We build carton-handling lines and want to sell our own palletizing robot arm with gripper alongside them. Our customers are box plants that still stack strapped bundles of flat cartons by hand.

1. 400 robots a year, at a works cost of no more than 32,000 euros each without the control cabinet.
2. It carries 160 kg, gripper included, on a tool flange to ISO 9409-1-125-6-M10, because plants will change grippers.
3. The gripper takes two bundles side by side, each 550 x 590 x 220 mm and 11 kg. It picks them from a flat surface, sets them on another, and keeps them level throughout.
4. The infeed surface is 1,500 mm above the floor. The gripper's turning axis must reach 2,400 mm from the robot's centre there.
5. Pallets run on raised conveyors. At 1,700 mm from the centre, bundles land at any height from 900 to 2,700 mm above the floor.
6. Pallets stand all round: at least 320 degrees of turn about the centre, and 360 degrees at the gripper.
7. 600 full-load cycles an hour with a quarter turn each way, returning to a taught place within 3 mm.
8. Floor space no more than 1,150 mm square, bolted to concrete. No more than 2,300 kg complete, so that a 2.5 t truck can place it.
9. Our existing cabinet stands apart and supplies three-phase 200 V, 6.5 kVA. Plant air is 5 bar, 200 l/min.
10. Indoor use in paper dust.
11. ISO 10218-1 applies. The arm and both bundles stay held in a stop. A full-speed run past the end of travel must not damage gears or castings.
12. We are machine builders who mill, turn, cut and weld, and buy castings. Our largest mill travels 1,650 mm and takes work up to 1,000 mm tall.

## Design

**What the loads and heights ask**

The full load weighs 160 × 9.81 = 1,570 N. With it at full reach, I estimate the turning inertia about the centre at 2,030 kg m². A cycle lasts 6 s. If each quarter turn takes 2 s, the swing needs 4 × 1.57 / 2² = 1.57 rad/s², or 3.2 kN m. Over the cycle that is 2.6 kN m root mean square.

A gantry would keep the bundle level easily, but it must span the pallets, and its legs cannot stand inside 1,150 mm square. So this is an arm on a column.

**Where the motors sit**

The arm has a 1,100 mm lower link and a 1,400 mm upper link. The upper one could have its motor and reducer at the elbow. That puts about 90 kg there and adds 90 × 9.81 × 1.10 × cos 22° = 0.9 kN m to the lower link's drive. Weight already asks an estimated 3.5 kN m of it, so its rating would be used up at rest.

Instead, both drives sit in the turret. The right one turns the lower arm. The left one turns a 385 mm crank, which moves the upper arm's tail through a link parallel to the lower arm.

**Keeping the bundle level**

A motor at the wrist would have to hold 1,570 N × 0.258 m = 405 N m all the time. Two more parallelograms do this without power: a bent link from turret to elbow lever, and a straight rod from there to the wrist. The lever's rear pin is set so that the bent link's lever arm is 247 mm at both ends of the lower arm's travel.

**Shoulder drives**

A 5 kW motor gives 31.8 N m. Through a 171:1 cycloidal reducer at 80% that is 31.8 × 171 × 0.8 = 4.35 kN m, against estimates of 3.5 for the lower arm and 2.8 for the upper. The peak is 11 kN m.

Cycloidal reducers suit the 3 mm target: one arc minute of play is 0.8 mm at 2.84 m. The cost aim settles the rest. Both shoulder drives are identical, and the swing uses the same motor, so we buy 1,200 of one motor a year. The swing gets 3.12 kN m through spur gears and a hollow reducer, 123:1 in all.

**A full circle that still has a stop**

At full speed the loaded swing holds ½ × 2,030 × 2.53² = 6.5 kJ. Aluminium tubes 60 x 3 x 140 mm should absorb it by folding at about 72 kN over 90 mm. That leaves no margin: the brake takes 1.6 kJ more, but a drive that still pushes adds up to 26 kN × 0.09 m = 2.3 kJ. A tube that absorbs more must be worked out before release. With a fixed stop, two such tubes and the dog would leave at most 285 degrees of travel.

So the turret's dog pushes a block on a loose ring, and the block meets one tube or the other. That frees 360 degrees. After a crash one tube is replaced, by one screw. Urethane buffers stop the two arms.

**Castings, and an arm too long for the mill**

Base, turret, motor plates, lower arm and crank are ductile iron. The upper arm, its tail, the lever, the bent link and the wrist are A356-T6, because their weight acts far out. At 400 sets a year, sand casting pays for its patterns. Welded boxes would need the same milling plus welding and straightening hours, which works against the cost aim.

From the tail's bore to the wrist's is 1,785 mm, more than the mill travels. The tail is therefore a separate casting. From the joint face to the wrist's bore is 1,550 mm. Four M16 screws hold the joint at about 80 kN each, against an estimated need of 64; a dowel and a diamond pin locate it. Tightening by torque can scatter by a quarter, which leaves 60, so the screws must be tightened by measured stretch instead.

**Pivots**

At the lift drive's peak the drive link carries 11,000 / (0.385 × sin 33°) = 52 kN. Its eyes run on sealed spherical roller bearings on 40 mm pins. Elbow and wrist have pairs of tapered roller bearings, set by peeled shims.

Their shafts are shrunk into the upper arm, and each end has its own end plate, so bearings and seals can be renewed with the shaft in place. The lower arm's left side rests on a stub pressed into the crank, which spares the right reducer from holding it one-sidedly.

**Column height**

A bundle's underside hangs 763 mm below the wrist pivot. At 1,700 mm out, the wrist travels from 968 mm below the shoulder to 1,336 above it. The shoulder must then lie between 2,127 and 2,631 mm above the floor. A 1,690 mm pedestal puts it at 2,480.

The welded pedestal is too tall for the mill. Its 24 mm top is milled loose, and clamped to a flat table while the legs are welded on.

**The hand**

Nine 72 mm bellows cups lift the first bundle; I estimate 1.1 kN at 0.4 bar, against 108 N of weight. Cups for a second bundle would need more air, and three ejectors already take 180 of the 200 l/min. So the second bundle is clamped beside the first.

A 40 mm cylinder with a stroke of 50 mm pulls the jaw with about 520 N. With a friction coefficient of 0.6 on two faces that holds 620 N. The pads open to 584 mm for a 550 mm bundle, and close to 534. Jaw and fingers end 18 mm above the bundle's underside, so flat surfaces are no obstacle. The frame is aluminium profile, sawn and screwed.

**Leads and hoses**

Led round the outside of the base, a full turn would need over 2 m of slack. Ten leads instead pass through a 65 mm tube in the swing axis and twist 180 degrees either way over 1.4 m. The wrist harness runs along and inside the arms. The hand's hose and cable coil in a drum above the hand, which allows 440 degrees. Sockets enter the base's panel from behind, so each lead goes in finished and tested.

**Assembly and service**

The turret, swing reducer and base are joined first and set on the pedestal. The lower arm and crank are hoisted between the cheeks, and both reducers go in from outside. Then come upper arm, drive link, wrist and levelling links. The hand is built on a bench and hangs by four M8 screws. A hatch in the pedestal opens on the leads' loop.

**Check against the brief**

1. Cost: not costed, so not shown; quotes and shop hours have yet to be summed against the 32,000 euros. Shared motors and reducers, sand castings and profile serve it.
2. Load: at rest, met by calculation on the estimated 3.5 and 2.8 kN m; in motion, to be tested. The flange has the standard's diameters, threads and pin, and takes pilots up to 4 mm high. Much higher ones would meet the screw heads, so the 5.5 mm free below these must be checked against the standard's depth, and the flange thickened if it falls short.
3. Two bundles, level: met by geometry, if they lie at least 46 mm apart; grip on real cartons is to be tested. The first bundle's hold is missed: only vacuum carries it, so if plant air fails it can drop on someone below. It must get a clamp with a rod lock as well. The clamp's guide and force have to be worked out, and so do its weight within the 160 kg and the free room that it takes beside the bundle.
4. Infeed: met, 2,714 mm at that height.
5. Landing heights: met, 749 to 3,053 mm. A pallet on the floor is out of reach and would need a lower pedestal.
6. Turning: met, 360 and 440 degrees.
7. Rate and return: the swing's 2.6 kN m lies under its rating; both are to be tested.
8. Floor and mass: met, 1,000 mm across the feet and an estimated 1,985 kg. Twelve M20 bonded anchors hold it to the concrete; their pull in a hard stop is still to be calculated.
9. Air: met by calculation. The ejectors take 180 l/min while they run. The controller shuts them on the empty return, 2 s of each 6, which leaves a mean of 180 × 4 / 6 = 120 l/min. The jaw's cylinder, at full strokes out and back, adds (0.063 + 0.053) × 6 × 10 = 7, so 127 in all. A 580 mm stroke would add 80, and with the ejectors always on that makes 260. A like cylinder for the first bundle's clamp would bring the 127 to 134. Power: to be tested, since the motors' ratings add up to 16.5 kW and only the cycle's mean may stay under 6.5 kVA.
10. Dust: the arm's bearings are sealed or capped; to be tested.
11. Stops: each shoulder brake holds 44 × 171 = 7.5 kN m. In a stop the jaw's rod locks, but the cups keep their vacuum only while plant air lasts, so for the first bundle this need is missed until it has its clamp. The swing's tubes have no margin for a drive that still pushes, so tubes that absorb more must be worked out and crush-tested; the locked jaw's grip, the arms' buffers and conformity are to be tested.
12. Mill: met, by the split arm and the loose top.

One more trade-off: the controller must keep the arms 38 to 147 degrees apart, which cuts two corners off the working area.

**A bundle on vacuum alone**

The model that follows doesn't have the first bundle's clamp yet. That holds up its release.

design.py (build123d, millimetres) builds the pieces and their assembly, and ends with product, the parts list, where each made piece names the folder of its shop programs. Its other words: bodies: what moves as one, the first standing still; joins: how the copies of a body hold; joints: a tree, each at 0 in the pose drawn; flexible: thin and springy; stops: copies that meet at the end of a range; loops: pins that close a linkage; couples: gears, screws, belts and cables; followers: pushed along until they touch; cables: drawn only; order: each copy with the way it comes from, and how far; show: about six seconds of the product at work; stands: false if it is held, hung or bolted down; mounted: what a wall, door or bench holds; prop: only held or worked on; pushed: stays until it is moved on; in_place: wound, tied or threaded where it sits; yearly: how many are made in a year; spec: the ratings, loads, sizes and flows of such a product; aside: pushed off its place meanwhile; drives: what moves each axis; tools: tool points with their payload; unit: two parts of one bought reducer or screw. Part 1 of 6:

FILE: design.py
"""Four-axis parallel-link palletizing robot, 160 kg class, on its pedestal, with a hand for bundles of flat cartons."""
import math
from collections import namedtuple
from functools import cache

from build123d import *


# Pieces of the arm are built in a side frame: x along the link, y across it, z along the pivots toward the robot's right.
# ---- Axes and links
PEDESTAL_HEIGHT = 1690
SHOULDER_OUT, SHOULDER_UP = 185, 790  # from the swing axis and from the underside of the base
LOWER_ARM, UPPER_ARM, CRANK = 1100, 1400, 385
REAR_LEVER = (-347, 126)  # shoulder to anchor pin, and elbow to the lever's rear pin
FRONT_LEVER = (255, 261)  # elbow to the lever's front pin, and wrist to horn pin
HAND_OUT = 258  # wrist pivot to hand axis
SWING, LOWER_ANGLE, UPPER_ANGLE, HAND_ANGLE = -68, 97, -8, 5
LOWER_LIMITS, UPPER_LIMITS = (22, 118), (-95, 10)
SWING_LIMITS, HAND_TURN = (-360, 0), 440
OVERRUN = 1.5  # a buffer is met this far beyond a limit

# ---- Shop sizes
DRAFT = 2
LEAD = 0.6  # lead-in chamfer
SLIP = 0.04  # comes off a spigot or pin
PRESS, TUBE_PRESS = 0.07, 0.09  # go onto the crank's stub and the cable tube, which are pressed in
SHRINK = 0.08  # goes onto the seats of the upper arm's two shafts; the bosses are warmed and the shafts chilled to go in
END_GAP = 1.5  # a shaft ends this short, so that its end plate clamps what is on it
SEAL_PRESS = 0.3  # the allowance on the outside of a shaft seal
TIGHT = 0.03  # comes off a hole that holds a dowel or a bearing's outer ring by itself
DIAMOND_LAND, DIAMOND_PLAY = 2, 0.06  # a diamond pin's two lands, and what comes off its head
CORE_STOCK = 4  # left on the radius of a cored bore
TOOLING_HOLE = 6.6  # a casting is screwed to the mill's plate through these
PITCH = {3: 0.5, 4: 0.7, 5: 0.8, 6: 1, 8: 1.25, 10: 1.5, 12: 1.75, 16: 2, 20: 2.5}
TAP_DRILL = {3: 2.5, 4: 3.3, 5: 4.2, 6: 5, 8: 6.8, 10: 8.5, 12: 10.2, 16: 14, 20: 17.5}
CLEAR = {3: 3.4, 4: 4.5, 5: 5.5, 6: 6.6, 8: 9, 10: 11, 12: 13.5, 16: 17.5, 20: 22}
HEAD = {3: 5.5, 4: 7, 5: 8.5, 6: 10, 8: 13, 10: 16, 12: 18, 16: 24, 20: 30}  # ISO 4762
COUNTERBORE = {6: 11, 8: 15, 10: 18, 12: 20, 16: 30, 20: 34}
KEY = {3: 2.5, 4: 3, 5: 4, 6: 5, 8: 6, 10: 8, 12: 10, 16: 14, 20: 17}
SINK = 2.24  # ISO 10642 head over thread diameter
DRILL_POINT, JIG_POINT = 140, 118  # carbide, and HSS in a slanted bush


def polar(radius, angle, centre=(0, 0)):
    return centre[0] + radius * math.cos(math.radians(angle)), centre[1] + radius * math.sin(math.radians(angle))


def ring(diameter, count, start=0, centre=(0, 0)):
    return [polar(diameter / 2, start + 360 * k / count, centre) for k in range(count)]


def corners(x, y, centre=(0, 0)):
    return [(centre[0] + i * x, centre[1] + j * y) for i, j in ((1, 1), (-1, 1), (-1, -1), (1, -1))]


def around(centre, points):
    return [(centre[0] + x, centre[1] + y) for x, y in points]


# ---- Bought units
Motor = namedtuple("Motor", "square flange body length cap spigot circle screw shaft shaft_length end key stator rotor bearing power_at power signal")
MAIN_MOTOR = Motor(180, 18, 232, 292, 130, 114.3, 200, 12, 35, 65, 12, (10, 8, 45), 146, 90, (40, 80, 18), (32, 195), 50, 20)
HAND_MOTOR = Motor(130, 12, 118, 170, 112, 110, 145, 8, 22, 45, 5, (6, 6, 28), 100, 60, (25, 52, 15), (22, 78), 24, 16)
MOTOR_SPIGOT, MOTOR_COLLAR, SOCKET_THREAD, SOCKET_NECK = 3.5, 8, 12, 4
MOTOR_SEAL, MOTOR_O_RING, MOTOR_GROOVE = (12, 5), (125, 3), (4, 2.3)  # the oil seal's size over its shaft and its width; the swing motor's O-ring
# A reducer's z runs from its output face toward its input.
Reducer = namedtuple("Reducer", "body_z flange_z seat_z top body flange spigot bore core circle count screw pilot sun planet o_ring")
SWING_REDUCER = Reducer(10, 70, 100, 108, 410, 470, 398, 362, 310, 440, 16, 12, 150, 120, 88, (410, 3))  # RV-320C class
ARM_REDUCER = Reducer(10, 80, 115, 123, 310, 370, 310, 280, 246, 340, 24, 12, 140, 38, 90, (315, 3))  # RV-450E class
HAND_REDUCER = Reducer(5, 20, 40, 70, 126, 160, 126, 112, 98, 145, 12, 6, 40, 14, 38, (130, 2))  # RV-42N class
SWING_RATIO, ARM_RATIO, HAND_RATIO = 35.61, 171, 81
PILOT_LENGTH, GEAR_POCKET = 5, 20
SWING_OUTPUT = ring(240, 12, 15)  # M16
ARM_OUTPUT = [polar(100, post + step) for post in (60, 180, 300) for step in (-20, 0, 20)]  # M16, through the carrier's posts
HAND_OUTPUT = ring(62, 9)  # M10
# Grease is pumped in on one side of each reducer and leaves on the other, through these ways in its carrier
ARM_GREASE, ARM_GREASE_ANGLE, ARM_WAY, HAND_GREASE, HAND_WAY = 85, 240, 6, 45, 4
# Each axis is zeroed by a 10 mm gauge pin in two reamed holes: the swing at mid-range, the lower arm upright, the upper arm level
MASTER, MASTER_DEPTH, MASTER_ARM = 10, 15, 210
MASTER_SWING, MASTER_TABLE = ring(520, 2, 45)
MASTER_CHEEKS, MASTER_WRIST_Y, MASTER_FLANGE = (270, 215), -45, 120  # angles on the right and left cheek; the hand's gauge has two pins
# Bearings and seals: bore, outside, width
ELBOW_BEARING, WRIST_BEARING = (65, 100, 23), (50, 80, 20)  # 32013 X and 32010 X
# What these ask of their neighbours: the diameter of what bears on the cone, the bore of what bears on the cup's back, and the room round the cage in front of the cup
Abutment = namedtuple("Abutment", "shaft housing cage")
ELBOW_ABUTMENT, WRIST_ABUTMENT = Abutment(73, 90, 97), Abutment(57, 72, 77)
CAGE_ROOM, SEAL_GAP = 4, 6  # behind a cup: what its cage needs, and the distance to the seal
SHIM, SHIM_BOUGHT = 1, 2  # laminated, and peeled until a pair of tapered bearings has its preload
FOOT_BEARING, GEAR_BEARING, SUN_BEARING = (50, 90, 28), (80, 100, 10), (90, 115, 13)  # sealed spherical rollers, 6816 and 6818
ELBOW_SEAL, WRIST_SEAL, TUBE_SEAL = (75, 90, 8), (58, 72, 8), (75, 100, 10)
INPUT_SEAL, HAND_SEAL = (55, 80, 10), (35, 52, 7)
# A pinned eye; z runs out from the face of the link that holds the pin.
Pivot = namedtuple("Pivot", "bearing width eye collar head grip circle tube neck")
ROD_PIVOT = Pivot((30, 55, 19), 25, 88, 38, 6, 14, 71, (45, 4), 95)  # 3006-2RS
LINK_PIVOT = Pivot((40, 80, 28), 40, 116, 48, 8, 86, 97, (60, 5), 115)  # sealed spherical rollers: 90 kN static, against 52 at the lift drive's peak
EYE_GAP, EYE_SHOULDER, RING_THICKNESS, NECK_SPIGOT = 2, 4, 4, 14
BEARING_Z = EYE_GAP + EYE_SHOULDER
ROD_FOOT, LINK_FOOT, WRIST_FOOT = (46, 4.5), (68, 4.5), (68, 3)  # the wide feet of the spacers that bear on aluminium
END_PLATE, END_THREAD, CAP_THICKNESS, CAP_SINK, CAP_THREAD = 10, 24, 16, 6.5, 13

# ---- Pedestal
PEDESTAL_WIDTH, WALL_PLATE, WALL_BOTTOM, TOP_PLATE = 800, 10, 195, 24
LEG, LEG_WALL, LEG_RADIUS = 120, 6, 12
LEG_AT = PEDESTAL_WIDTH / 2 - WALL_PLATE - LEG / 2
FOOT, FOOT_PLATE, FOOT_AT = 290, 20, 355
FOOT_HOLES = [(105, 105), (105, -105), (-105, 105)]
TOP_TOOLING = corners(180, 180)
TOP_GAP, TOP_OPENING = 13, 400
MANHOLE, MANHOLE_AT, MANHOLE_LAP, MANHOLE_SHEET = (400, 300), 480, 25, 3  # above the middle of the rear wall, to reach the leads' loop
MANHOLE_SCREWS = [(x, y) for x in (-212, 212) for y in (-162, 0, 162)]
LEG_LENGTH = PEDESTAL_HEIGHT - TOP_PLATE - FOOT_PLATE
WALL_TOP = PEDESTAL_HEIGHT - TOP_PLATE - TOP_GAP
WALL = (PEDESTAL_WIDTH - 2 * WALL_PLATE, WALL_TOP - WALL_BOTTOM)

# ---- Base
BASE_HALF, BASE_CORNER, BASE_FLANGE, BASE_GAP, BASE_PAD = 385, 265, 55, 14, 160
BASE_BOLTS, BOLT_SEAT = corners(328, 226) + corners(226, 328), 36
BASE_PINS, DOWEL, DOWEL_SHANK, DOWEL_HEAD, BASE_TOOLING = corners(300, 300), 16, (12, 20), 24, ring(500, 8, 20)
BASE_DOWELS = BASE_PINS[::2]  # each foot has a reamed hole between its bolts, so the base can stand any way round
DRUM, DRUM_WALL, LIP, LIP_Z, DECK_Z, DECK = 350, 18, 372, 205, 238, 24
SWING_Z, SWING_SEAT, HUB_Z = 245, 176, 207  # the reducer's output face, its boss as cast, and the face under its bolts
BOX_X, BOX_BACK, BOX_HALF, BOX_TOP, BOX_WALL = 470, 345, 150, 360, 18
BOX_MIDDLE = (BOX_BACK + BOX_X) / 2
LID_SHEET, LID_SCREWS = 4, corners(40, 135)
PANEL_Z, PANEL, PANEL_WINDOW, PANEL_SHEET, PASSAGE_Z, PASSAGE = 160, (270, 200), (220, 150), 4, 138, 140
PANEL_SCREWS = [(y, z) for y in (-122, 0, 122) for z in (-88, 88)]
Socket = namedtuple("Socket", "thread places turn")  # no two kinds mate
POWER_SOCKET, HAND_SOCKET, SIGNAL_SOCKET = Socket(44, [(y, -36) for y in (-76, 0, 76)], 180), Socket(24, [(-76, 42)], 90), Socket(42, [(76, 42)], -90)
SOCKETS = {"power": POWER_SOCKET, "hand": HAND_SOCKET, "signal": SIGNAL_SOCKET}
# The sockets go into the panel from behind and take a nut, so they stay on their leads. A power socket, 48 over its collar, passes down the cable tube
# beside the other nine leads; the hand's socket and the encoders' plugs are slimmer. So each lead goes in tested, and comes out whole
AIR_INLET, SOCKET_COLLAR, SOCKET_NUT, SOCKET_BACK, PLUG_SEAT = (0, 42), 2, 6, 24, 8
EARTH_AT, LOCK_WASHER = (-55, 275), 0.8  # the earth screw in the connector housing
GREASE_INLET, HUB_GREASE, FITTING = (55, 275), (0, 63), 18  # a hose joins them, under the swing reducer
BUNDLE_CLAMP, BUNDLE_CLAMP_AT, BUNDLE_CLAMP_Z = (60, 45), 260, 200  # holds all ten leads under the deck
NAME_X, NAME_Z, NAME_PLATE, NAME_SHEET, NAME_SCREWS = -374, 130, (236, 124), 1.5, corners(110, 54)
# The swing's stop: the turret's dog carries the block of a loose ring onto one buffer or the other, so the full circle stays free
RING_BORE, RING, RING_PLATE, RING_TAB, RING_Z, TRACK = 172, 250, 12, 90, 241, 200
STOP_BLOCK, STOP_BLOCK_AT, DOG_LEAN = (104, 50, 80), 289, 17  # its sides are parallel, so nothing wedges it outward; the dog's ends lean to meet them flat
RING_THROW = DOG_LEAN + OVERRUN
KEEPER, KEEPER_AT, KEEPER_ANGLES, KEEPER_SLOT = (10, 16, 8, 13), 216, (120, 240), 80  # shoulder screws in slots keep the ring down: shoulder, its length, thread, its length
KEEPERS = [polar(KEEPER_AT, angle) for angle in KEEPER_ANGLES]
# Each buffer is an aluminium tube that folds up at about 72 kN over 90 mm, which is the 6.5 kJ of the swing at full speed, reach and load; the brake takes 1.6 kJ besides.
# The drive's peak torque presses it with 26 kN only. The block meets it at a slant, which starts the first fold. After a crash a new tube goes on, by one screw
SWING_BUFFER, CRUSH_TURN, BUFFER_FOOT, BUFFER_PIN_Z = (60, 3, 140), 17, 16, 7.5
SWING_BUFFER_AT, SWING_BUFFER_Z, BUFFER_TURN = 308, 292, RING_THROW + CRUSH_TURN / 2  # it lies square to the block at half its stroke
BASE_LUG, BASE_LUG_Z, BASE_LUG_THREAD = [(-36, 6, 6), (30, 6, 6), (-4, 62, 6), (-64, 62, 6)], (230, 338), 23
# Round buffers: diameter, length, and their stud's thread and length
ARM_BUFFER, PAD = (60, 50, 10, 20), (30, 30, 6, 6)
BOARD, BOARD_THICKNESS, BOARD_CORNER, BOARD_SCREWS, BOARD_GAP, BOARD_PLUG = (70, 110), 1.6, 3, corners(30, 50), 8, 42
CELLS, CELL_PEGS, CELL_PEG = [(-12, -14), (12, -14)], [(-6, 2.75), (6, 49.23)], 2.64  # the AA holders on it

# ---- Turret; heights from the underside of the base
TURRET_Z = SWING_Z + SWING_REDUCER.seat_z
TABLE, TABLE_RIM, RIM_Z, FLOOR_Z, PAD_Z, CEILING_Z = 290, 305, 415, 450, 458, 426
SEAT_RING, MOTOR_PAD, TUBE_PAD = (195, 243), 184, 56
CHEEK_IN, CHEEK_OUT, CHEEK_RADIUS, CHEEK_WALL, CHEEK_TOP, APRON_Z = 168, 272, 222, 24, 214, 580
CHEEK = [(0, 0, CHEEK_RADIUS), (-222, 5, 50), (-236, -342, 38), (10, -290, 70), (70, -250, 70)]  # round the shoulder axis
CHEEK_TOOLING, CLAMP_AT, TABLE_TOOLING = [(x, -265) for x in range(-200, 50, 35)], (-205, -305), ring(530, 48)[16:25]
CLAMP_BORE, CLAMP_DROP, CLAMP_BAND = 25, 26, 2.5
TRANSPORT = [(-226, 5), (-230, -325), (95, -255)]  # M16 for the transport brackets
OUTPUT_Z = 160  # the output faces of the shoulder reducers
CASE_Z, PLATE_Z = OUTPUT_Z + ARM_REDUCER.flange_z, OUTPUT_Z + ARM_REDUCER.seat_z
CASE_ROOM, CASE_FACE, CASE_FIT = 380, 373, 16
PLATE, PLATE_FLANGE, MOTOR_Z, PLATE_GREASE = 384, 22, 354, ring(208, 2, 90)
SEAL_SEAT, PLATE_RECESS = MOTOR_Z - PLATE_Z - MOTOR_COLLAR - INPUT_SEAL[2], ARM_REDUCER.top - ARM_REDUCER.seat_z + 1
PLATE_CONE, PLATE_ROOM, PLATE_BORE, PLATE_CEILING = (156, 124), (76, 134), 70, SEAL_SEAT - 6  # radii outside and inside
MODULE, GEAR_TEETH, PINION_TEETH, BACKLASH = 3, 93, 27, 0.15
GEAR_DISTANCE, PINION_ANGLE = MODULE * (GEAR_TEETH + PINION_TEETH) / 2, 204
PINION_AT = polar(GEAR_DISTANCE, PINION_ANGLE)
PINION_WIDTH, PINION_HUB, PINION_LENGTH, PINION_ROOM = 30, 60, MAIN_MOTOR.shaft_length - MOTOR_COLLAR + 1, 96
PINION_Z = PAD_Z - MOTOR_COLLAR - PINION_LENGTH
PINION_FLOOR = PINION_Z - END_PLATE - 4
GEAR_Z, GEAR_WIDTH, GEAR_SCREWS, GEAR_SINK = PINION_Z + 2, 26, ring(128, 6), 9
GEAR_RECESS, GEAR_BEARING_Z = 150, GEAR_Z + GEAR_WIDTH - GEAR_SINK - GEAR_BEARING[2]
SUN_BEARING_Z = SWING_Z + SWING_REDUCER.top - GEAR_POCKET - SUN_BEARING[2]  # it carries the weight of both gears
TUBE_SEAT, TUBE_BORE, TUBE_END, TUBE_COLLAR, GEAR_FLOAT = 85, 65, 212, 6, 0.3
TUBE_LANE, TUBE_GRIP, TUBE_LIP = 22, 20, 4  # the circle of the leads in the tube, and its grommet
TUBE_LEADS = [(15, 199), (8, 233), (15, 156), (8, 122), (15, 88), (8, 53), (11, 315), (8, 350), (8, 22), (10, 272)]  # diameter and angle
FLOOR_GREASE = [polar(150, 100)]  # the swing's outlet
DOG_AT, DOG, DOG_SCREWS, DOG_DOWEL, DOG_PAD = 253, (30, 70), [(0, -32), (0, 32)], (20, 60), (60, 112, 45)
LUG_Z, STOP_AT, STOP_Z, STOP_PAD, STOP_SOCKET_Z = 148, (-263, 154), 182, 49, 138
STOP_PIN, STOP_LENGTH, STOP_FLANGE, STOP_SLEEVE, STOP_SCREWS = 50, 114, (94, 9), (90, 64), ring(72, 6, 30)
HEEL_STOP_AT, HEEL_STOP_Z, HEEL_PAD_Z = 200, 126, 94  # the pad under the lug that stops the lower arm forward
CRANK_POST, CRANK_POST_AT, CRANK_POST_Z = 36, (-104, 127), 527  # its buffer stops the crank, and so the upper arm upward
# A pad inside the left cheek holds the buffer that meets the crank's heel, at this angle round the shoulder, and stops the upper arm downward
DROP_ANGLE, DROP_PAD, DROP_PAD_Z, DROP_STOP_Z = -75, [(x, y, 8) for x, y in corners(30, 24, (198, -78))], (-250, -95), -127

# ---- Lower arm: y points to its rear
COLUMN, COLUMN_HALF, COLUMN_CORNER, COLUMN_WALL, COLUMN_START = (-150, 110), 90, 36, 14, -100
FOOT_DRUM, FOOT_PLATE_Z, FOOT_Z, FOOT_BOSS = 154, 122, -92, 68
HEAD_HALF, FORK_GAP, FORK_X, EAR, EAR_Z = 108, 77, 990, 76, 125
HEAD_OUTLINE = [(LOWER_ARM, 0, 79), (995, 76, 40), (925, 91, 25), (795, -131, 25), (985, -108, 45)]
ELBOW_CAP, ELBOW_CAP_SCREWS = 142, ring(122, 6)
HATCH_X, HATCH, HATCH_Y, HATCH_SHEET, HATCH_HOLE, HATCH_SCREWS = 440, (220, 100), 115, 5, (160, 52), corners(97, 37)
PORT, GROMMET_BOSS, LOWER_PORT = 58, 78, (930, -40)
BUFFER, BUFFER_PLATE, BUFFER_SCREWS, REAR_BUFFER = (40, 130, 25), 6, [(0, -40), (0, 40)], (968, 110)
# The front buffer lies flat on the upper arm's underside, this far along it, when the arms are folded. It takes 0.4 kJ in 10 mm at about 90 kN; iron meets the arm only after 16.
FOLD_BUFFER, FOLD_ANGLE, FOLD_AT, FOLD_LEDGE = (60, 130, 40), 36, 156, (34, 30)
MOUTH = [(-190, -190), (0, -190), (0, -125), (-95, -125), (90, 100), (90, 190), (-190, 190)]  # the foot is open in front below the axis, and behind for the harness
MOUTH_CORNER = 40  # where the column's front and rear walls run into the drum
STRIKER_X, STRIKER_Z = (235, 295), 136  # the pad that meets the stop pin's sleeve, close to its socket
HEEL, HEEL_Z = [(110, 59, 12), (218, 59, 12), (195, 105, 12), (70, 120, 12)], (70, 158)  # carries the forward buffer
HEEL_TURN = 180 - LOWER_LIMITS[0] + OVERRUN
HARNESS, HARNESS_BAND, HARNESS_HEIGHT = (45, 12), 16, 17  # four leads side by side, and from a clamp's screw to them
LOWER_TOOLING = [(185, -70), (185, 40), (1010, -68), (1010, 56)]

# ---- Crank and drive link
CRANK_OUTLINE = [(0, 0, 152), (CRANK, 0, 66), (315, 100, 52)]
CRANK_Z, CRANK_PARTING, CRANK_FACE, CRANK_TOOLING = (-152, -102), -128, -70, [(130, -100), (130, 112), (270, -55), (315, 110)]
CRANK_HEEL = [(120, 12, 12), (218, 12, 12), (212, 48, 12), (120, 64, 12)]
CRANK_HEEL_TURN = DROP_ANGLE - (UPPER_LIMITS[0] + 180 - OVERRUN)
STUB, STUB_Z, STUB_LENGTH, STUB_FLOAT = 40, -100, 45, 1.5
LINK_Z = CRANK_FACE + EYE_GAP + LINK_PIVOT.width / 2
TAIL_FACE = LINK_Z + EYE_GAP + LINK_PIVOT.width / 2

# ---- Upper arm: x, underside, crown, left and right flank
UPPER_ROWS = [
    (-400, -44, 50, -19, 50), (-300, -6, 200, -25, 69), (-200, 42, 278, -56, 82), (-100, 73, 323, -81, 87), (0, 85, 350, -90, 90),
    (100, 84, 364, -91, 91), (200, 79, 369, -91, 91), (300, 72, 367, -91, 91), (400, 65, 360, -91, 91), (500, 57, 348, -90, 90),
    (600, 48, 332, -89, 89), (700, 37, 311, -87, 87), (800, 24, 285, -84, 84), (900, 9, 254, -80, 80), (1000, -7, 218, -76, 76),
    (1100, -23, 177, -71, 71), (1200, -38, 133, -66, 66), (1300, -48, 89, -61, 61), (1400, -50, 48, -55, 55)]
UPPER_CORNER, UPPER_WALL = 18, 10
SEAM_X = -150  # the arm is longer than the mill's travel, so its tail is cast apart, and bolted and dowelled to a milled face
SEAM_Y, SEAM_BARS, SEAM_FLANGE, SEAM_BOSS = (92, 266), ((20, 112), (243, 340)), 24, 46  # two bars across each casting take the screws
# The screws are tightened to 200 N m, which is 80 kN each against the 64 that keep the joint shut at the lift's peak torque, and 150 MPa under their thick washers.
# Their threads begin deep in the arm, so that they stretch over 60 mm. The upper pockets are blind, and all four are plugged
SEAM_WASHER, SEAM_POCKET, SEAM_RELIEF, SEAM_THREAD, SEAM_RIB, SEAM_PLUG, SEAM_PLUG_X = (17, 32, 6), 33, 30, 64, (80, 40), 18, (-360, -338)
# The lower pair stand one above the other, in the middle of the tail's narrow end, so that their pockets leave both its flanks whole
SEAM_LOW_Z, SEAM_SECOND_Y, SEAM_PLUG_SEATS = 17, 130, ((20, 130), (100, 170))
SEAM_SCREWS = [(y, SEAM_LOW_Z) for y in (SEAM_Y[0], SEAM_SECOND_Y)] + [(SEAM_Y[1], z) for z in (-35, 35)]
SEAM_STEP = (SEAM_Y[0], SEAM_SECOND_Y + SEAM_RIB[1] / 2)  # the lower bars rise this far for the second screw
SEAM_DOWELS, SEAM_DOWEL = list(zip(SEAM_Y, (-40, 0))), (12, 40)  # the upper one is a diamond pin
SEAM_PIN_TURN = math.degrees(math.atan2(SEAM_DOWELS[0][1] - SEAM_DOWELS[1][1], SEAM_Y[1] - SEAM_Y[0]))  # its lands lie across the line between the two
ELBOW_LUG, LUG_HALF, LUG_PAD = [(0, 0, 70), (82, 112, 22), (-82, 112, 22)], 72, 44
TAIL, NOSE, NOSE_HALF, NOSE_PAD = 60, 60, 62, 35
TAIL_TOP, TAIL_RECESS, TAIL_SPOT = 87, 66, (61, 2)
UPPER_PORT, UPPER_FLANK = (110, 200), 91  # where the harness goes in
NOSE_PORT, NOSE_FLANK = (1205, 40), 70  # and where it comes out, on the left flank too
ARM_PORT = (480, 46)  # x and y of the boss round the core's print in the underside
UPPER_TOOLING, TAIL_TOOLING = [(56, 15), (-56, 15), *ring(92, 2, 90, (UPPER_ARM, 0))], [(-300, 50), (-300, 130), (-200, 135), (-200, 220)]

# ---- Levelling linkage
LEVER_Z, LEVER_PLATE, LEVER_BOSS, LEVER_HUB, HUB_ENDS = 170, 28, 22, 75, (-26, 66)
LEVER_OUTLINE = [(0, 0, 88), (*FRONT_LEVER, 42), (-30, 135, -40), (*REAR_LEVER, 42)]
LEVER_SPAN, LEVER_CAP, LEVER_CAP_SCREWS, LEVER_TOOLING = 28, 132, ring(112, 6, 30), [(-112, 40), (82, 85)]
LEVER_COVER = (72, 9)
LEVER_BEARING_Z = LEVER_Z + HUB_ENDS[0] + WRIST_SEAL[2] + SEAL_GAP
SHAFT_END = LEVER_BEARING_Z + 2 * WRIST_BEARING[2] + LEVER_SPAN
ANCHOR_Z, PIN_BOSS = LEVER_Z + LEVER_BOSS, 35
BOW_OUTLINE = [(0, 0, 46), (310, -70, -180), (560, -395, -500), (LOWER_ARM, 0, 46), (400, 20, 255)]
BOW_PLATE = 22
ROD_Z = LEVER_Z - LEVER_BOSS - EYE_GAP - ROD_PIVOT.width / 2
HORN_Z = ROD_Z - EYE_GAP - ROD_PIVOT.width / 2

# ---- Wrist
WRIST_HALF, WRIST_FLANK, WRIST_GAP, WRIST_WELL, WRIST_EAR = 100, 97, 66, 80, 62
WRIST_OUTLINE = [(0, 0, WRIST_EAR + 4), (110, -37, 30), (326, -45, 22), (326, 78, 22), (205, 78, 22), (140, 92, -36)]
HORN_OUTLINE, HORN_BACK = [(*FRONT_LEVER, 44), (212, 70, 40), (298, 70, 42)], 75
WRIST_SEAT, WRIST_DECK, WRIST_FRONT, WRIST_HOUSING, WRIST_FLOOR = -70, 10, 352, 86, 118
WRIST_CAP, WRIST_CAP_SCREWS, WRIST_GREASE = 116, ring(99, 6), [(HAND_OUT + 22, -20)]
HAND_SEAL_DEPTH = MOTOR_COLLAR + HAND_SEAL[2] + 2
WRIST_PORT, WRIST_PAD = (135, -10), 124  # the harness goes in through the left flank
FLANK_TOOLING, FLOOR_TOOLING = [(85, -30), (185, 20)], [(140, -52), (140, 52)]
JUNCTION, JUNCTION_LID, JUNCTION_WALL, JUNCTION_Y = (244, 124, 70), 20, 4, 32
JUNCTION_SCREWS, JUNCTION_POSTS, JUNCTION_PORTS, WALL_PORT = corners(50, 22, (0, 20)), corners(112, 52), [(-72, 20), (72, 20)], 13
JUNCTION_OUTLET, GLAND, GLAND_LENGTH, LEAD_HOLE = 46, 16, 25, 16
VENT, VENT_AT = 12, (30, 52)
GUIDE, GUIDE_SHEET, GUIDE_Y, GUIDE_WINDOWS = (200, 196), 3, -48, [(-80, -15, -130, -85), (15, 80, -130, -85)]
OUTPUT_Y = WRIST_SEAT - HAND_REDUCER.seat_z
TOOL_FLANGE, TOOL_THICKNESS, TOOL_PILOT, TOOL_CIRCLE = 160, 25, 80, 125  # ISO 9409-1-125-6-M10, with its 10 mm dowel
TOOL_SCREWS, TOOL_DOWEL, TOOL_GRIP = ring(TOOL_CIRCLE, 6, 30), polar(TOOL_CIRCLE / 2, 0), 9.5
TOOL_DOWEL_SIZE, DOWEL_HOLE = (10, 24), 14

# ---- The elbow's and the wrist's shaft
# Each is shrunk into the upper arm up to its collar before any seal or bearing is there, and stays when these are set or renewed: both ends have an end plate of their own.
# To part the joint, oil is pumped in at the left end's thread; it lifts the boss off the seat, and the shaft slides out.
Shaft = namedtuple("Shaft", "at seat collar half steps")  # steps: the journals' diameters, and where they end
ELBOW_SHAFT = Shaft((0, 0), 66, ELBOW_SEAL[0], LUG_HALF, [(ELBOW_BEARING[0], EAR_Z), (WRIST_BEARING[0], SHAFT_END)])
WRIST_SHAFT = Shaft((UPPER_ARM, 0), 52, WRIST_FOOT[0], NOSE_HALF, [(WRIST_BEARING[0], WRIST_HALF)])
COLLAR, COLLAR_PLAY, SEAT_LEAD, OIL_Z, OIL_GROOVE, OIL_HOLE = 4, 2, 2, -14, (4, 0.8), 3

# ---- Hand; heights from the wrist pivot
FLANGE_Z = OUTPUT_Y - TOOL_THICKNESS
ADAPTER, ADAPTER_SPIGOT, HOSE_DRUM, DRUM_HEIGHT, DRUM_SHEET, DRUM_CORNER = 68, 70, 390, 82, 2, 10
DRUM_PORT, DRUM_PORTS = 25, [(-160, -20), (-160, 20)]
HEAD_PLATE, HEAD_THICKNESS = (250, 240), 20
HEAD_Z = FLANGE_Z - ADAPTER - DRUM_SHEET
PROFILE, SLOT, SLOT_LIP, CORE_HOLE = 40, 8.2, 4.3, 6.8  # 40 series T-slot profile, slot 8
BEAM_Y, BEAM_ENDS, HANGER_X, END_SHEET, WASHER = 100, (-700, 860), 105, 8, 4
BEAM_TOP = HEAD_Z - HEAD_THICKNESS - PROFILE
BEAM_BOTTOM = BEAM_TOP - 2 * PROFILE
CROSS_X, FRAME_X, FRAME_HALF, FRAME_PLATE = (-440, -50), (-590, 40), 270, 10
FRAME_Z = BEAM_BOTTOM - PROFILE - FRAME_PLATE
POST, POST_LENGTH, POSTS = (20, 5), 85, [(x, y) for x in (-390, -190, -30) for y in (-252, 252)]
CUP_X, CUP_Y, CUP_PLATE_X, CUP_PLATE, CUP, CUP_DROP = (-460, -245, -105), (-225, 0, 225), (-530, 35.5), 6, 72, 57  # its edge backs the fence
CUP_Z = FRAME_Z - POST_LENGTH - CUP_PLATE
CUPS = [(x, y) for x in CUP_X for y in CUP_Y]
ACCESS, ACCESS_HOLES = 26, [(-HANGER_X, y) for y in (-BEAM_Y, BEAM_Y)]  # to the hanger screws: the hand comes off whole
EJECTOR, EJECTORS, EJECTOR_SCREWS = (104, 36, 46), [(x, -175) for x in (-355, -235, -115)], [(-42, 0), (42, 0)]
FILTER_AT, REGULATOR_AT, UNIT_SCREWS = (-185, -200), (-330, -225), [(-18, 0), (18, 0)]
FILTER_SCREWS, HOSE_HOLE = [(x, -22) for x, _ in UNIT_SCREWS], (-16, -232)
VALVES_X, VALVE_SCREWS = -570, corners(85, BEAM_Y)
FENCE_SHEET, FENCE_DROP, FENCE_FLANGE, FENCE_SCREWS = 4, 285, 45, [(14, y) for y in (-200, 0, 200)]
FENCE_RETURN, FENCE_SHOULDER, FENCE_RELIEF = 34, 24, 6
FINGER, FINGER_Y, FINGER_SCREWS = (40, 145, 6), 215, (-225, -265)
RAIL_X, RAIL_LENGTH, RAIL_PITCH, RAIL_SINK, BLOCK_HEIGHT, BLOCK_SCREWS = 498, 740, 60, 9, 30, corners(18, 16)  # size 20 profile rail
RAIL_BORES = [(k + 0.5) * RAIL_PITCH for k in range(-6, 6)]
RAIL_SCREWS = RAIL_BORES[:6:2] + RAIL_BORES[7::2]
JAW_X, JAW_Y, JAW_POST = 700, 195, 440
JAW_STROKE, JAW_OPEN = 50, 45  # it opens this much further, to 584 between the pads; a short stroke saves air
JAW_SHUT = JAW_OPEN - JAW_STROKE
# The clamp's moment, 156 N m on each post at most, goes through a gusset into the carriage, and as a couple of 2 kN into two blocks on each rail
CARRIAGE_X, CARRIAGE_HALF, CARRIAGE_PLATE, BLOCK_X = (-22, 122), 220, 20, (4, 82)
GUSSET, GUSSET_LEG, GUSSET_WEB, GUSSET_SCREWS = (80, 38), 6, 4, (25, 60)
FOOT_BAR, TOE_Y, TOE, TOE_REACH, BRACKET_SHEET = 580, (-260, 0, 260), 30, 55, 6
TOE_Z = -PROFILE / 2 - TOE / 2  # from the foot bar's middle; jaw and fingers end 18 above the bundle's underside
FINGER_PAD = (0, BEAM_TOP + BLOCK_HEIGHT - JAW_POST - PROFILE / 2 + TOE_Z - FRAME_Z - FINGER_SCREWS[0])  # level with the jaw's pads
MAST, MAST_SHEET, MAST_AT, MAST_SCREWS, MAST_EYE = (55, 100, 36), 4, (-20, -160), [(22, 0), (42, 0)], 82
JAW_BOX, JAW_BOX_AT, JAW_BOX_FOOT, JAW_BOX_DROP = (90, 36), (-55, 48), 6, 120
CYLINDER_X, CYLINDER_Z, CYLINDER_SCREWS, ROD_END_X = 635, BEAM_TOP - PROFILE, corners(19, 19), 735  # ISO 15552, 40 bore
BRACKET_SCREW, TONGUE, BEND_RADIUS, SENSOR_Y = 45, 70, 6, 110
BRACKET_OVER, BRACKET_EDGE, CYLINDER_SPIGOT = 32, 18, 35
PISTON, ROD_LOCK, STEM_TOP, FILTER_TOP, VALVE_TOP = 30, 95, 34, 96, 70
PISTON_Z, CYLINDER_LENGTH = ROD_LOCK + 38, ROD_LOCK + JAW_STROKE + 105
CYLINDER_FEET = (CYLINDER_X, CYLINDER_X - CYLINDER_LENGTH - BRACKET_SHEET)  # a bracket at each end
COUPLING, COUPLING_STUD, ROD_THREAD, ROD_NUT = (32, 56), 20, 24, 6  # the floating joint between rod and carriage
ROD_END = ROD_END_X - CYLINDER_X  # from the cylinder's face to the rod's bracket
ROD_SHOULDER = ROD_END - COUPLING[1] - ROD_NUT - 2
BUNDLE, BUNDLE_X, STRAP, STRAP_X = (550, 590, 220), -245, (12, 0.6), 90


# ---------------------------------------------------------------- Sketches and features
def band(wheels, inset=0):
    """The face inside a band laid counter-clockwise round circles (x, y, radius); a negative radius makes a hollow."""
    wheels, spans = [(Vector(x, y), r - inset) for x, y, r in wheels], []
    for (a, ra), (b, rb) in zip(wheels, wheels[1:] + wheels[:1]):
        out = (b - a).normalized().rotate(Axis.Z, -math.degrees(math.acos((ra - rb) / (b - a).length)))
        spans.append((a + out * ra, b + out * rb))
    edges = []
    for (start, end), (onward, _) in zip(spans, spans[1:] + spans[:1]):
        edges += [Edge.make_line(start, end), Edge.make_tangent_arc(end, end - start, onward)]
    return Face(Wire(edges))


def half_section(*points):
    """The face to revolve about z, through points (radius, z); a third number chamfers that corner."""
    outline = []
    for before, point, after in zip(points[-1:] + points[:-1], points, points[1:] + points[:1]):
        here = Vector(point[0], 0, point[1])
        ways = [(Vector(other[0], 0, other[1]) - here).normalized() for other in (before, after)]
        outline += [here + way * point[2] for way in ways] if len(point) > 2 else [here]
    return Face(Wire.make_polygon(outline))


def box_section(x, y0, y1, z0, z1, radius):
    """A link's section at x: a box with round corners, drafted both ways from z = 0."""
    lean = math.tan(math.radians(DRAFT))
    with BuildSketch(Plane.YZ.offset(x)) as section:
        Polygon((y0, 0), (y0 - lean * z0, z0), (y1 + lean * z0, z0), (y1, 0), (y1 - lean * z1, z1), (y0 + lean * z1, z1), align=None)
        fillet([v for v in section.vertices() if abs(v.Y) > 1], radius)
    return section.sketch


def slab(face, z0, z1, parting=0, edge=0):
    """A cast body with the outline of face at its parting, drafted away from there to z0 and z1, with edges of that radius."""
    with BuildPart() as body:
        for z in (z0, z1):
            if z != parting:
                start = Pos(0, 0, parting) * face
                extrude(start, abs(z - parting), dir=(0, 0, math.copysign(1, z - parting)), taper=DRAFT)
        if edge:
            fillet([e for f in body.faces().filter_by(Plane.XY) if abs(f.center().Z - parting) > 0.1 for e in f.edges()], edge)
    return body.part


def boss(radius, z0, z1, parting=0, at=(0, 0)):
    """A round cast boss from z0 to z1, which would have this radius at the parting."""
    heights = [z0, parting, z1] if z0 < parting < z1 else [z0, z1]
    side = [(radius - abs(z - parting) * math.tan(math.radians(DRAFT)), z) for z in heights]
    return Pos(*at) * Solid.revolve(half_section((0, z0), *side, (0, z1)), 360, Axis.Z)


def block(x, y, z):
    """A box between two values of each coordinate."""
    return Solid.make_box(x[1] - x[0], y[1] - y[0], z[1] - z[0], Plane((x[0], y[0], z[0])))


def rod(diameter, plane, start, end):
    """A cylinder along a plane's normal."""
    return Solid.make_cylinder(diameter / 2, end - start, plane.offset(start))


def point_depth(diameter, point=DRILL_POINT):
    return diameter / 2 / math.tan(math.radians(point / 2))


def drill_depth(size, depth):
    """A blind thread is drilled three pitches deeper."""
    return depth + 3 * PITCH[size]


class Thread(BasePartObject):
    """A tapped hole below the location: blind, through, or drilled on to deep."""

    def __init__(self, size, depth, through=False, deep=None):
        core, deep = TAP_DRILL[size], deep or drill_depth(size, depth)
        below = [(0, -depth)] if through else [(core / 2, -depth), (core / 2, -deep), (0, -deep - point_depth(core))]
        super().__init__(Solid.revolve(half_section((0, 1), (size / 2, 1), (size / 2, -depth), *below), 360, Axis.Z), mode=Mode.SUBTRACT)


class Bore(BasePartObject):
    """A flat-bottomed bore below the location, with a lead-in; over: how far it is cleared above."""

    def __init__(self, diameter, depth, lead=LEAD, over=0):
        r = diameter / 2
        mouth = [(r + lead, 0), (r, -lead)] if lead else [(r, over)]
        super().__init__(Solid.revolve(half_section((0, over), *mouth, (r, -depth), (0, -depth)), 360, Axis.Z), mode=Mode.SUBTRACT)


class Drilled(BasePartObject):
    """A drilled hole below the location, which ends in the drill's point."""

    def __init__(self, diameter, depth, over=0, point=DRILL_POINT):
        r = diameter / 2
        super().__init__(Solid.revolve(half_section((0, over), (r, over), (r, -depth), (0, -depth - point_depth(diameter, point))), 360, Axis.Z), mode=Mode.SUBTRACT)


def top(z, at=(0, 0)):
    return Plane((*at, z))


def under(z, at=(0, 0)):
    """A plane that looks down; its y runs the other way."""
    return Plane((*at, z), x_dir=(1, 0, 0), z_dir=(0, 0, -1))


def tops(z, points):
    return Locations(*[top(z, p) for p in points])


def unders(z, points):
    return Locations(*[under(z, p) for p in points])


def facing_x(x, y=0, z=0, way=1):
    return Plane((x, y, z), x_dir=(0, way, 0), z_dir=(way, 0, 0))


def facing_y(y, x=0, z=0, way=1):
    return Plane((x, y, z), x_dir=(1, 0, 0), z_dir=(0, way, 0))


def radial(radius, angle, z):
    """A plane that looks out from the z axis."""
    return Plane((*polar(radius, angle), z), x_dir=(0, 0, 1), z_dir=(*polar(1, angle), 0))


def gear_outline(teeth):
    """Involute teeth of 20 degrees, one of them centred on +x."""
    pitch = MODULE * teeth / 2
    base, tip, root = pitch * math.cos(math.radians(20)), pitch + MODULE, pitch - 1.25 * MODULE

    def involute(r):
        angle = math.acos(min(base / r, 1))
        return math.tan(angle) - angle

    def half_tooth(r):
        return math.degrees(math.pi / 2 / teeth - BACKLASH / 2 / pitch + involute(pitch) - involute(r))

    radii, edges = [root + (tip - root) * k / 5 for k in range(6)], []
    for k in range(teeth):
        middle, step = 360 * k / teeth, 360 / teeth
        rise, fall = ([Vector(polar(r, middle + way * half_tooth(r))) for r in radii[::-way]] for way in (-1, 1))
        edges += [Edge.make_spline(rise), Edge.make_three_point_arc(rise[-1], polar(tip, middle), fall[0]), Edge.make_spline(fall),
                  Edge.make_three_point_arc(fall[-1], polar(root, middle + step / 2), polar(root, middle + step - half_tooth(root)))]
    return Face(Wire(edges))


def cored(diameter):
    return diameter - 2 * CORE_STOCK


def case_holes(unit, centre=(0, 0)):
    return ring(unit.circle, unit.count, 180 / unit.count, centre)


def motor_holes(motor, centre=(0, 0)):
    return ring(motor.circle, 4, 45, centre)


# ---------------------------------------------------------------- Castings
# Each is its outside less its cores. With stock, that is the casting as it leaves the sand.
def swing_buffer_seat():
    """How far a buffer's seat lies beside the radius at BUFFER_TURN: at the end of the ring's throw the block touches the tube's rim."""
    slant, draft = math.radians(CRUSH_TURN / 2), math.radians(DRAFT)
    rim = SWING_BUFFER[0] / 2 * math.sqrt(1 - (math.cos(slant) * math.cos(draft)) ** 2)
    return (STOP_BLOCK[1] / 2 + rim - SWING_BUFFER_AT * math.sin(slant)) / math.cos(slant) + SWING_BUFFER[2] * math.cos(draft)


def swing_buffer_planes():
    """The seats of the swing's two buffers, on the drafted faces of their lugs; x points up."""
    return [Plane(Rot(0, 0, way * BUFFER_TURN) * Pos(SWING_BUFFER_AT, way * swing_buffer_seat(), SWING_BUFFER_Z) * Rot(way * (90 - DRAFT), 0, way * 90)) for way in (-1, 1)]


def base_lug(way):
    face = swing_buffer_seat() - (SWING_BUFFER_Z - BASE_LUG_Z[0]) * math.tan(math.radians(DRAFT))
    outline = [(SWING_BUFFER_AT + x, way * (face + y), r) for x, y, r in BASE_LUG][::way]
    return Rot(0, 0, way * BUFFER_TURN) * slab(band(outline), *BASE_LUG_Z, BASE_LUG_Z[0])


def base_outside(stock=0):
    with BuildPart() as base:
        with BuildSketch(mode=Mode.PRIVATE) as flange:
            Rectangle(2 * BASE_HALF, 2 * BASE_HALF)
            chamfer(flange.vertices(), BASE_HALF - BASE_CORNER)
            fillet(flange.vertices(), 30)
        add(slab(flange.face(), -stock, BASE_FLANGE, BASE_FLANGE))
        for turn in (0, 90):  # it stands on its four corners
            with BuildSketch(Plane.XZ.rotated((0, 0, turn))):
                Polygon((-BASE_PAD - 6, -10), (BASE_PAD + 6, -10), (BASE_PAD, BASE_GAP), (-BASE_PAD, BASE_GAP), align=None)
            extrude(amount=BOX_X, both=True, mode=Mode.SUBTRACT)
        with BuildSketch(Plane.XZ) as drum:
            Polygon((0, BASE_GAP + 5), (DRUM + 12, BASE_GAP + 5), (DRUM + 12, BASE_FLANGE - 4), (DRUM, BASE_FLANGE + 10), (DRUM, LIP_Z - 8), (LIP, LIP_Z),
                    (LIP - 2, DECK_Z), (0, DECK_Z), align=None)
            fillet([v for v in drum.vertices() if v.X > DRUM and v.Y > LIP_Z + 1], 12)
        revolve(axis=Axis.Z)
        add(boss(SWING_SEAT, DECK_Z - 2, SWING_Z + stock, DECK_Z - 2))
        add(boss(TRACK, DECK_Z - 2, RING_Z + stock, DECK_Z - 2))
        add([base_lug(way) for way in (-1, 1)])
        with BuildSketch(top(BASE_GAP + 6, (BOX_MIDDLE, 0))):  # connector housing
            RectangleRounded(BOX_X - BOX_BACK, 2 * BOX_HALF, 14)
        extrude(amount=BOX_TOP + stock - BASE_GAP - 6)
        add(block((DRUM - 60, BOX_BACK + 20), (2 - BOX_HALF, BOX_HALF - 2), (BASE_GAP + 8, DECK_Z - 2)))
        with BuildSketch(facing_x(NAME_X, 0, NAME_Z, -1)):
            RectangleRounded(NAME_PLATE[0] + 12, NAME_PLATE[1] + 16, 8)
        extrude(amount=-60)
    return base.part


def base_core(stock=0):
    """The room in the drum and the connector housing, with its prints"""
    inside, ceiling, half = DRUM - DRUM_WALL, DECK_Z - DECK, BOX_HALF - BOX_WALL - 12
    bore = cored(TUBE_SEAL[1]) / 2 - 2
    with BuildPart() as core:
        revolve(half_section((0, -50), (inside + 3, -50), (inside + 7, BASE_GAP + 2), (inside, ceiling, 14), (SWING_SEAT, ceiling), (SWING_SEAT - 14 - 2 * stock, HUB_Z - stock),
                             (bore, HUB_Z - stock), (bore, SWING_Z + 40), (0, SWING_Z + 40)), Axis.Z)
        for angle in range(45, 360, 90):  # ribs
            with BuildSketch(Plane.XZ.rotated((0, 0, angle))):
                Polygon((SWING_SEAT + 10, DECK_Z), (SWING_SEAT + 10, ceiling - 6), (inside + 10, BASE_FLANGE), (inside + 10, DECK_Z), align=None)
            extrude(amount=7, both=True, mode=Mode.SUBTRACT)
        add(boss(22, BUNDLE_CLAMP_Z, DECK_Z, DECK_Z, (BUNDLE_CLAMP_AT, -BUNDLE_CLAMP[1])), mode=Mode.SUBTRACT)
        with BuildSketch(top(BASE_FLANGE - 10, (BOX_MIDDLE, 0))):
            RectangleRounded(BOX_X - BOX_BACK - 2 * BOX_WALL, 2 * half, 8)
        extrude(amount=BOX_TOP)
        with BuildSketch(facing_x(DRUM - 70, 0, PASSAGE_Z)):
            RectangleRounded(2 * half - 20, PASSAGE, 15)
        extrude(amount=100)
        with BuildSketch(facing_x(BOX_X - 40, 0, PANEL_Z)):
            RectangleRounded(*PANEL_WINDOW, 15)
        extrude(amount=60)
        with BuildSketch(facing_x(NAME_X + 22, 0, NAME_Z)):
            RectangleRounded(NAME_PLATE[0] - 40, NAME_PLATE[1] - 20, 15)
        extrude(amount=60)
    return core.part

def make_base():
    with BuildPart() as base:
        add(base_outside())
        add(base_core(), mode=Mode.SUBTRACT)
        with tops(SWING_Z, [(0, 0)]):
            Bore(SWING_REDUCER.pilot, PILOT_LENGTH + 1)
        with tops(SWING_Z - PILOT_LENGTH - 1, [(0, 0)]):
            Bore(TUBE_SEAL[1], TUBE_SEAL[2])
        with tops(SWING_Z, SWING_OUTPUT):
            Drilled(CLEAR[16], SWING_Z - HUB_Z + 1)
        with tops(BASE_FLANGE, BASE_BOLTS):
            Bore(COUNTERBORE[20], BASE_FLANGE - BOLT_SEAT, 0)
            Drilled(CLEAR[20], BASE_FLANGE)
        with unders(0, BASE_PINS):
            Drilled(DOWEL, BASE_FLANGE)
        with tops(DECK_Z, BASE_TOOLING):
            Drilled(TOOLING_HOLE, DECK)
        with BuildSketch(top(RING_Z)):
            Circle(TRACK)
            Circle(RING_BORE, mode=Mode.SUBTRACT)
        extrude(amount=RING_PLATE, mode=Mode.SUBTRACT)
        with Locations(*swing_buffer_planes()):
            Thread(12, BASE_LUG_THREAD)
        with tops(DECK_Z, KEEPERS):
            Thread(KEEPER[2], KEEPER[3] + 3)
        with tops(DECK_Z, [MASTER_SWING]):
            Drilled(MASTER, MASTER_DEPTH)
        with unders(HUB_Z, [HUB_GREASE]):
            Thread(8, 12, deep=SWING_Z - HUB_Z - PILOT_LENGTH)
        with unders(BUNDLE_CLAMP_Z, [(BUNDLE_CLAMP_AT, -BUNDLE_CLAMP[1])]):
            Thread(6, 12)
        with tops(BOX_TOP, around((BOX_MIDDLE, 0), LID_SCREWS)):
            Thread(6, 12)
        with Locations(*[facing_x(BOX_X, y, PANEL_Z + z) for y, z in PANEL_SCREWS]):
            Thread(6, 10)
        with Locations(facing_x(BOX_X, *EARTH_AT), facing_x(BOX_X, *GREASE_INLET)):
            Thread(8, BOX_WALL + 1, through=True)
        with Locations(*[facing_x(NAME_X, y, NAME_Z + z, -1) for y, z in NAME_SCREWS]):
            Thread(4, 8)
    return base.part


SHOULDER = Plane((SHOULDER_OUT, 0, SHOULDER_UP), x_dir=(1, 0, 0), z_dir=(0, -1, 0))  # the side frame, on the turret


def cheek_planes(z, points=((0, 0),)):
    """Planes that look out of both cheeks, z from the middle."""
    return [facing_y(way * z, SHOULDER_OUT + x, SHOULDER_UP + y, way) for way in (-1, 1) for x, y in points]


def turret_outside(stock=0):
    with BuildPart() as turret:
        add(SHOULDER * slab(band(CHEEK), -CHEEK_OUT, CHEEK_OUT, edge=14))
        revolve(half_section((0, TURRET_Z - stock), (TABLE, TURRET_Z - stock), (TABLE, RIM_Z - 8), (TABLE_RIM, RIM_Z), (TABLE_RIM, FLOOR_Z - 10, 4),
                             (CHEEK_IN - 20, FLOOR_Z), (0, FLOOR_Z)), Axis.Z)
        split(bisect_by=top(SHOULDER_UP + CHEEK_TOP), keep=Keep.BOTTOM)  # flats to rest on in the mill
    return turret.part


def turret_core(stock=0):
    """The room between and inside the cheeks, and the reducers' bores, with their prints."""
    floor = FLOOR_Z - SHOULDER_UP
    with BuildPart() as core:
        add(slab(band(CHEEK, CHEEK_WALL), CHEEK_WALL - CHEEK_OUT, CHEEK_OUT - CHEEK_WALL, edge=4))
        for way in (1, -1):
            with Locations((0, 0, way * (CHEEK_IN + 60))):
                Cylinder(CHEEK_RADIUS - 24, 120, mode=Mode.SUBTRACT)
        add(block((-400, 280), (APRON_Z - SHOULDER_UP, 280), (-CHEEK_IN, CHEEK_IN)))
        add(block((-400, -180), (floor - 5, 0), (-CHEEK_IN, CHEEK_IN)))
        add(block((-400, 280), (floor - 100, floor), (-CHEEK_OUT, CHEEK_OUT)), mode=Mode.SUBTRACT)
        add(Rot(0, 0, DROP_ANGLE) * slab(band(DROP_PAD), *DROP_PAD_Z, DROP_PAD_Z[0]), mode=Mode.SUBTRACT)
        fit = ARM_REDUCER.body / 2 - stock
        right = [(ARM_REDUCER.body / 2 + 3, CASE_Z - CASE_FIT), (fit, CASE_Z - CASE_FIT), (fit, CASE_Z + CORE_STOCK), (CASE_ROOM / 2, CASE_Z + CORE_STOCK), (CASE_ROOM / 2, CHEEK_OUT + 50)]
        revolve(half_section((0, -CHEEK_OUT - 50), *[(r, -z) for r, z in right[::-1]], *right, (0, CHEEK_OUT + 50)), Axis.Z)
    return SHOULDER * core.part


def table_core():
    """The gear room and the channel round the reducer's seat"""
    with BuildPart() as core:
        revolve(half_section((0, TURRET_Z - 40), (TABLE - 14, TURRET_Z - 40), (TABLE - 16, CEILING_Z - 8, 5), (SEAT_RING[1] + 2, CEILING_Z - 8, 5), (SEAT_RING[1], TURRET_Z - 10),
                             (SEAT_RING[0], TURRET_Z - 10), (SEAT_RING[0] - 2, CEILING_Z, 6), (cored(TUBE_SEAT) / 2, CEILING_Z), (cored(TUBE_SEAT) / 2, PAD_Z + 10), (0, PAD_Z + 10)), Axis.Z)
        with BuildSketch(top(TURRET_Z - 10, (DOG_AT + 5, 0))):  # the dog's pad
            RectangleRounded(*DOG_PAD[:2], 10)
        extrude(amount=DOG_PAD[2] + 10, mode=Mode.SUBTRACT)
    return core.part


def turret_pads(stock=0):
    """What stands in the room between the cheeks: the lug for the anchor pin and the arm's two stops, and the pads and the post on the floor."""
    with BuildPart() as pads:
        add(slab(band([(*REAR_LEVER, 46), (-205, 45, 42), (-195, 110, 36), (*STOP_AT, 62)]), LUG_Z, STOP_Z - 2, LUG_Z))
        add(slab(band([(-215, 30, 26), (-168, 112, 26)]), LUG_Z + 4, CASE_Z - 10, LUG_Z + 4))
        add(slab(band([(x, y, 8) for x, y in corners(27, 24, (-HEEL_STOP_AT, 32))]), HEEL_PAD_Z, STOP_Z - 4, LUG_Z + 4))
        add(boss(PIN_BOSS + 2, LUG_Z + 4, ANCHOR_Z + stock, LUG_Z + 4, REAR_LEVER))
        add(boss(STOP_PAD, STOP_SOCKET_Z, STOP_Z + stock, LUG_Z + 4, STOP_AT))
        split(bisect_by=facing_y(CHEEK_TOP), keep=Keep.BOTTOM)
    with BuildPart() as motor_pad:
        with BuildSketch(top(CEILING_Z + 2, PINION_AT)):
            RectangleRounded(MOTOR_PAD, MOTOR_PAD, 24)
        extrude(amount=PAD_Z + stock - CEILING_Z - 2)
    return [SHOULDER * pads.part, motor_pad.part, boss(TUBE_PAD, CEILING_Z + 2, PAD_Z + stock, CEILING_Z + 2), boss(CRANK_POST, CEILING_Z + 2, CRANK_POST_Z, CEILING_Z + 2, CRANK_POST_AT)]


def master_planes():
    """Where the gauge pin goes into the right and the left cheek."""
    return [cheek_planes(CHEEK_OUT, [polar(MASTER_ARM, angle)])[k] for k, angle in enumerate(MASTER_CHEEKS)]


def drop_plane():
    """The seat of the buffer for the crank's heel, on its pad's drafted face."""
    y = DROP_PAD[0][1] + DROP_PAD[0][2] - (DROP_STOP_Z - DROP_PAD_Z[0]) * math.tan(math.radians(DRAFT))
    return Plane(SHOULDER.location * Rot(0, 0, DROP_ANGLE) * Pos(HEEL_STOP_AT, y, DROP_STOP_Z) * Rot(DRAFT - 90, 0, 0))


def turret_casting(stock=0):
    with BuildPart() as turret:
        add(turret_outside(stock))
        add(turret_core(stock), mode=Mode.SUBTRACT)
        add(turret_pads(stock))
        add(table_core(), mode=Mode.SUBTRACT)
    return turret.part


def make_turret():
    with BuildPart() as turret:
        add(turret_casting())
        with Locations(*cheek_planes(CASE_Z)):
            Bore(CASE_FACE, 0, 0, CORE_STOCK + 1)
            Bore(ARM_REDUCER.body, 2)
        with Locations(*cheek_planes(CASE_Z, case_holes(ARM_REDUCER))):
            Thread(12, 26)
        with Locations(*cheek_planes(CHEEK_OUT, CHEEK_TOOLING)):
            Drilled(TOOLING_HOLE, CHEEK_WALL + 2)
        with Locations(*cheek_planes(CHEEK_OUT, TRANSPORT)):
            Thread(16, CHEEK_WALL + 1, through=True)
        with Locations(*cheek_planes(CHEEK_OUT, [CLAMP_AT])):
            Thread(6, 12)
        with Locations(cheek_planes(ANCHOR_Z, [REAR_LEVER])[0]):
            Bore(ROD_PIVOT.bearing[0], ROD_PIVOT.grip)
            Thread(12, ANCHOR_Z - LUG_Z, through=True)
        with Locations(cheek_planes(STOP_Z, [STOP_AT])[0]):
            Bore(STOP_PIN, STOP_Z - STOP_SOCKET_Z)
        with Locations(*cheek_planes(STOP_Z, around(STOP_AT, STOP_SCREWS))[:len(STOP_SCREWS)]):
            Thread(8, 18)
        with unders(TURRET_Z, [(0, 0)]):
            Bore(SWING_REDUCER.spigot, SWING_REDUCER.top - SWING_REDUCER.seat_z + 2)
        with unders(TURRET_Z, case_holes(SWING_REDUCER)):
            Thread(12, 23)
        with unders(TURRET_Z, around((DOG_AT, 0), DOG_SCREWS)):
            Thread(16, 34)
        with unders(TURRET_Z, [(DOG_AT, 0)]):
            Drilled(DOG_DOWEL[0], DOG_DOWEL[1] / 2 + 2)
        with Locations(top(CRANK_POST_Z, CRANK_POST_AT), drop_plane()):
            Thread(ARM_BUFFER[2], ARM_BUFFER[3] + 3)
        with Locations(top(FLOOR_Z, MASTER_TABLE), *master_planes()):
            Drilled(MASTER, FLOOR_Z - CEILING_Z + 12)
        with tops(FLOOR_Z, TABLE_TOOLING):
            Drilled(TOOLING_HOLE, FLOOR_Z - CEILING_Z + 12, over=10)
        with tops(PAD_Z, [(0, 0)]):
            Bore(TUBE_SEAT, PAD_Z - CEILING_Z + 1)
        with tops(PAD_Z, [PINION_AT]):
            Bore(MAIN_MOTOR.spigot, MOTOR_SPIGOT + 0.5)
            Bore(PINION_ROOM, PAD_Z - PINION_FLOOR, 0)
        with BuildSketch(top(PAD_Z, PINION_AT)):
            Circle((sum(MOTOR_O_RING) + MOTOR_GROOVE[0]) / 2)
            Circle((sum(MOTOR_O_RING) - MOTOR_GROOVE[0]) / 2, mode=Mode.SUBTRACT)
        extrude(amount=-MOTOR_GROOVE[1], mode=Mode.SUBTRACT)
        with tops(PAD_Z, motor_holes(MAIN_MOTOR, PINION_AT)):
            Thread(12, 20)
        with tops(FLOOR_Z, FLOOR_GREASE):
            Thread(8, FLOOR_Z - CEILING_Z, through=True)
    return turret.part


def make_motor_plate():
    """Closes a shoulder reducer and carries its motor."""
    high, recess = MOTOR_Z - PLATE_Z, PLATE_RECESS
    seal_z, fit = high - MOTOR_SPIGOT - 0.5, ARM_REDUCER.spigot / 2
    outside = [(PLATE / 2, 0, LEAD), (PLATE / 2, PLATE_FLANGE, 2), (PLATE_CONE[0], PLATE_FLANGE), (PLATE_CONE[1], high, 2)]
    inside = [(MAIN_MOTOR.spigot / 2, high, LEAD), (MAIN_MOTOR.spigot / 2, seal_z), (INPUT_SEAL[1] / 2, seal_z, LEAD), (INPUT_SEAL[1] / 2, SEAL_SEAT),
              (PLATE_BORE / 2, SEAL_SEAT), (PLATE_BORE / 2, PLATE_CEILING), (PLATE_ROOM[0], PLATE_CEILING), (PLATE_ROOM[1], recess), (fit, recess), (fit, 0, LEAD)]
    with BuildPart() as plate:
        revolve(half_section(*outside, *inside), Axis.Z)
        with tops(PLATE_FLANGE, case_holes(ARM_REDUCER)):
            Drilled(CLEAR[12], PLATE_FLANGE)
        with tops(high, motor_holes(MAIN_MOTOR)):
            Thread(12, 20)
        with tops(high, PLATE_GREASE):
            Thread(8, 12, deep=55)
    return plate.part


def buffer_planes():
    """The seats of the two buffers, which meet the upper arm at 36 and at 148 degrees between the arms."""
    (x0, y0, *_), (x1, y1, *_) = next(pair for pair in zip(UPPER_ROWS, UPPER_ROWS[1:]) if pair[1][0] > FOLD_AT)
    slope = (y1 - y0) / (x1 - x0)
    underside = Pos(LOWER_ARM, 0) * Rot(0, 0, FOLD_ANGLE - 180) * Pos(FOLD_AT, y0 + slope * (FOLD_AT - x0)) * Rot(0, 0, math.degrees(math.atan(slope)))
    return [Plane(underside * facing_y(-FOLD_BUFFER[2]).location), facing_y(REAR_BUFFER[1], REAR_BUFFER[0])]


def buffer_screws():
    return [plane.shift_origin(plane.from_local_coords(at)) for plane in buffer_planes() for at in BUFFER_SCREWS]
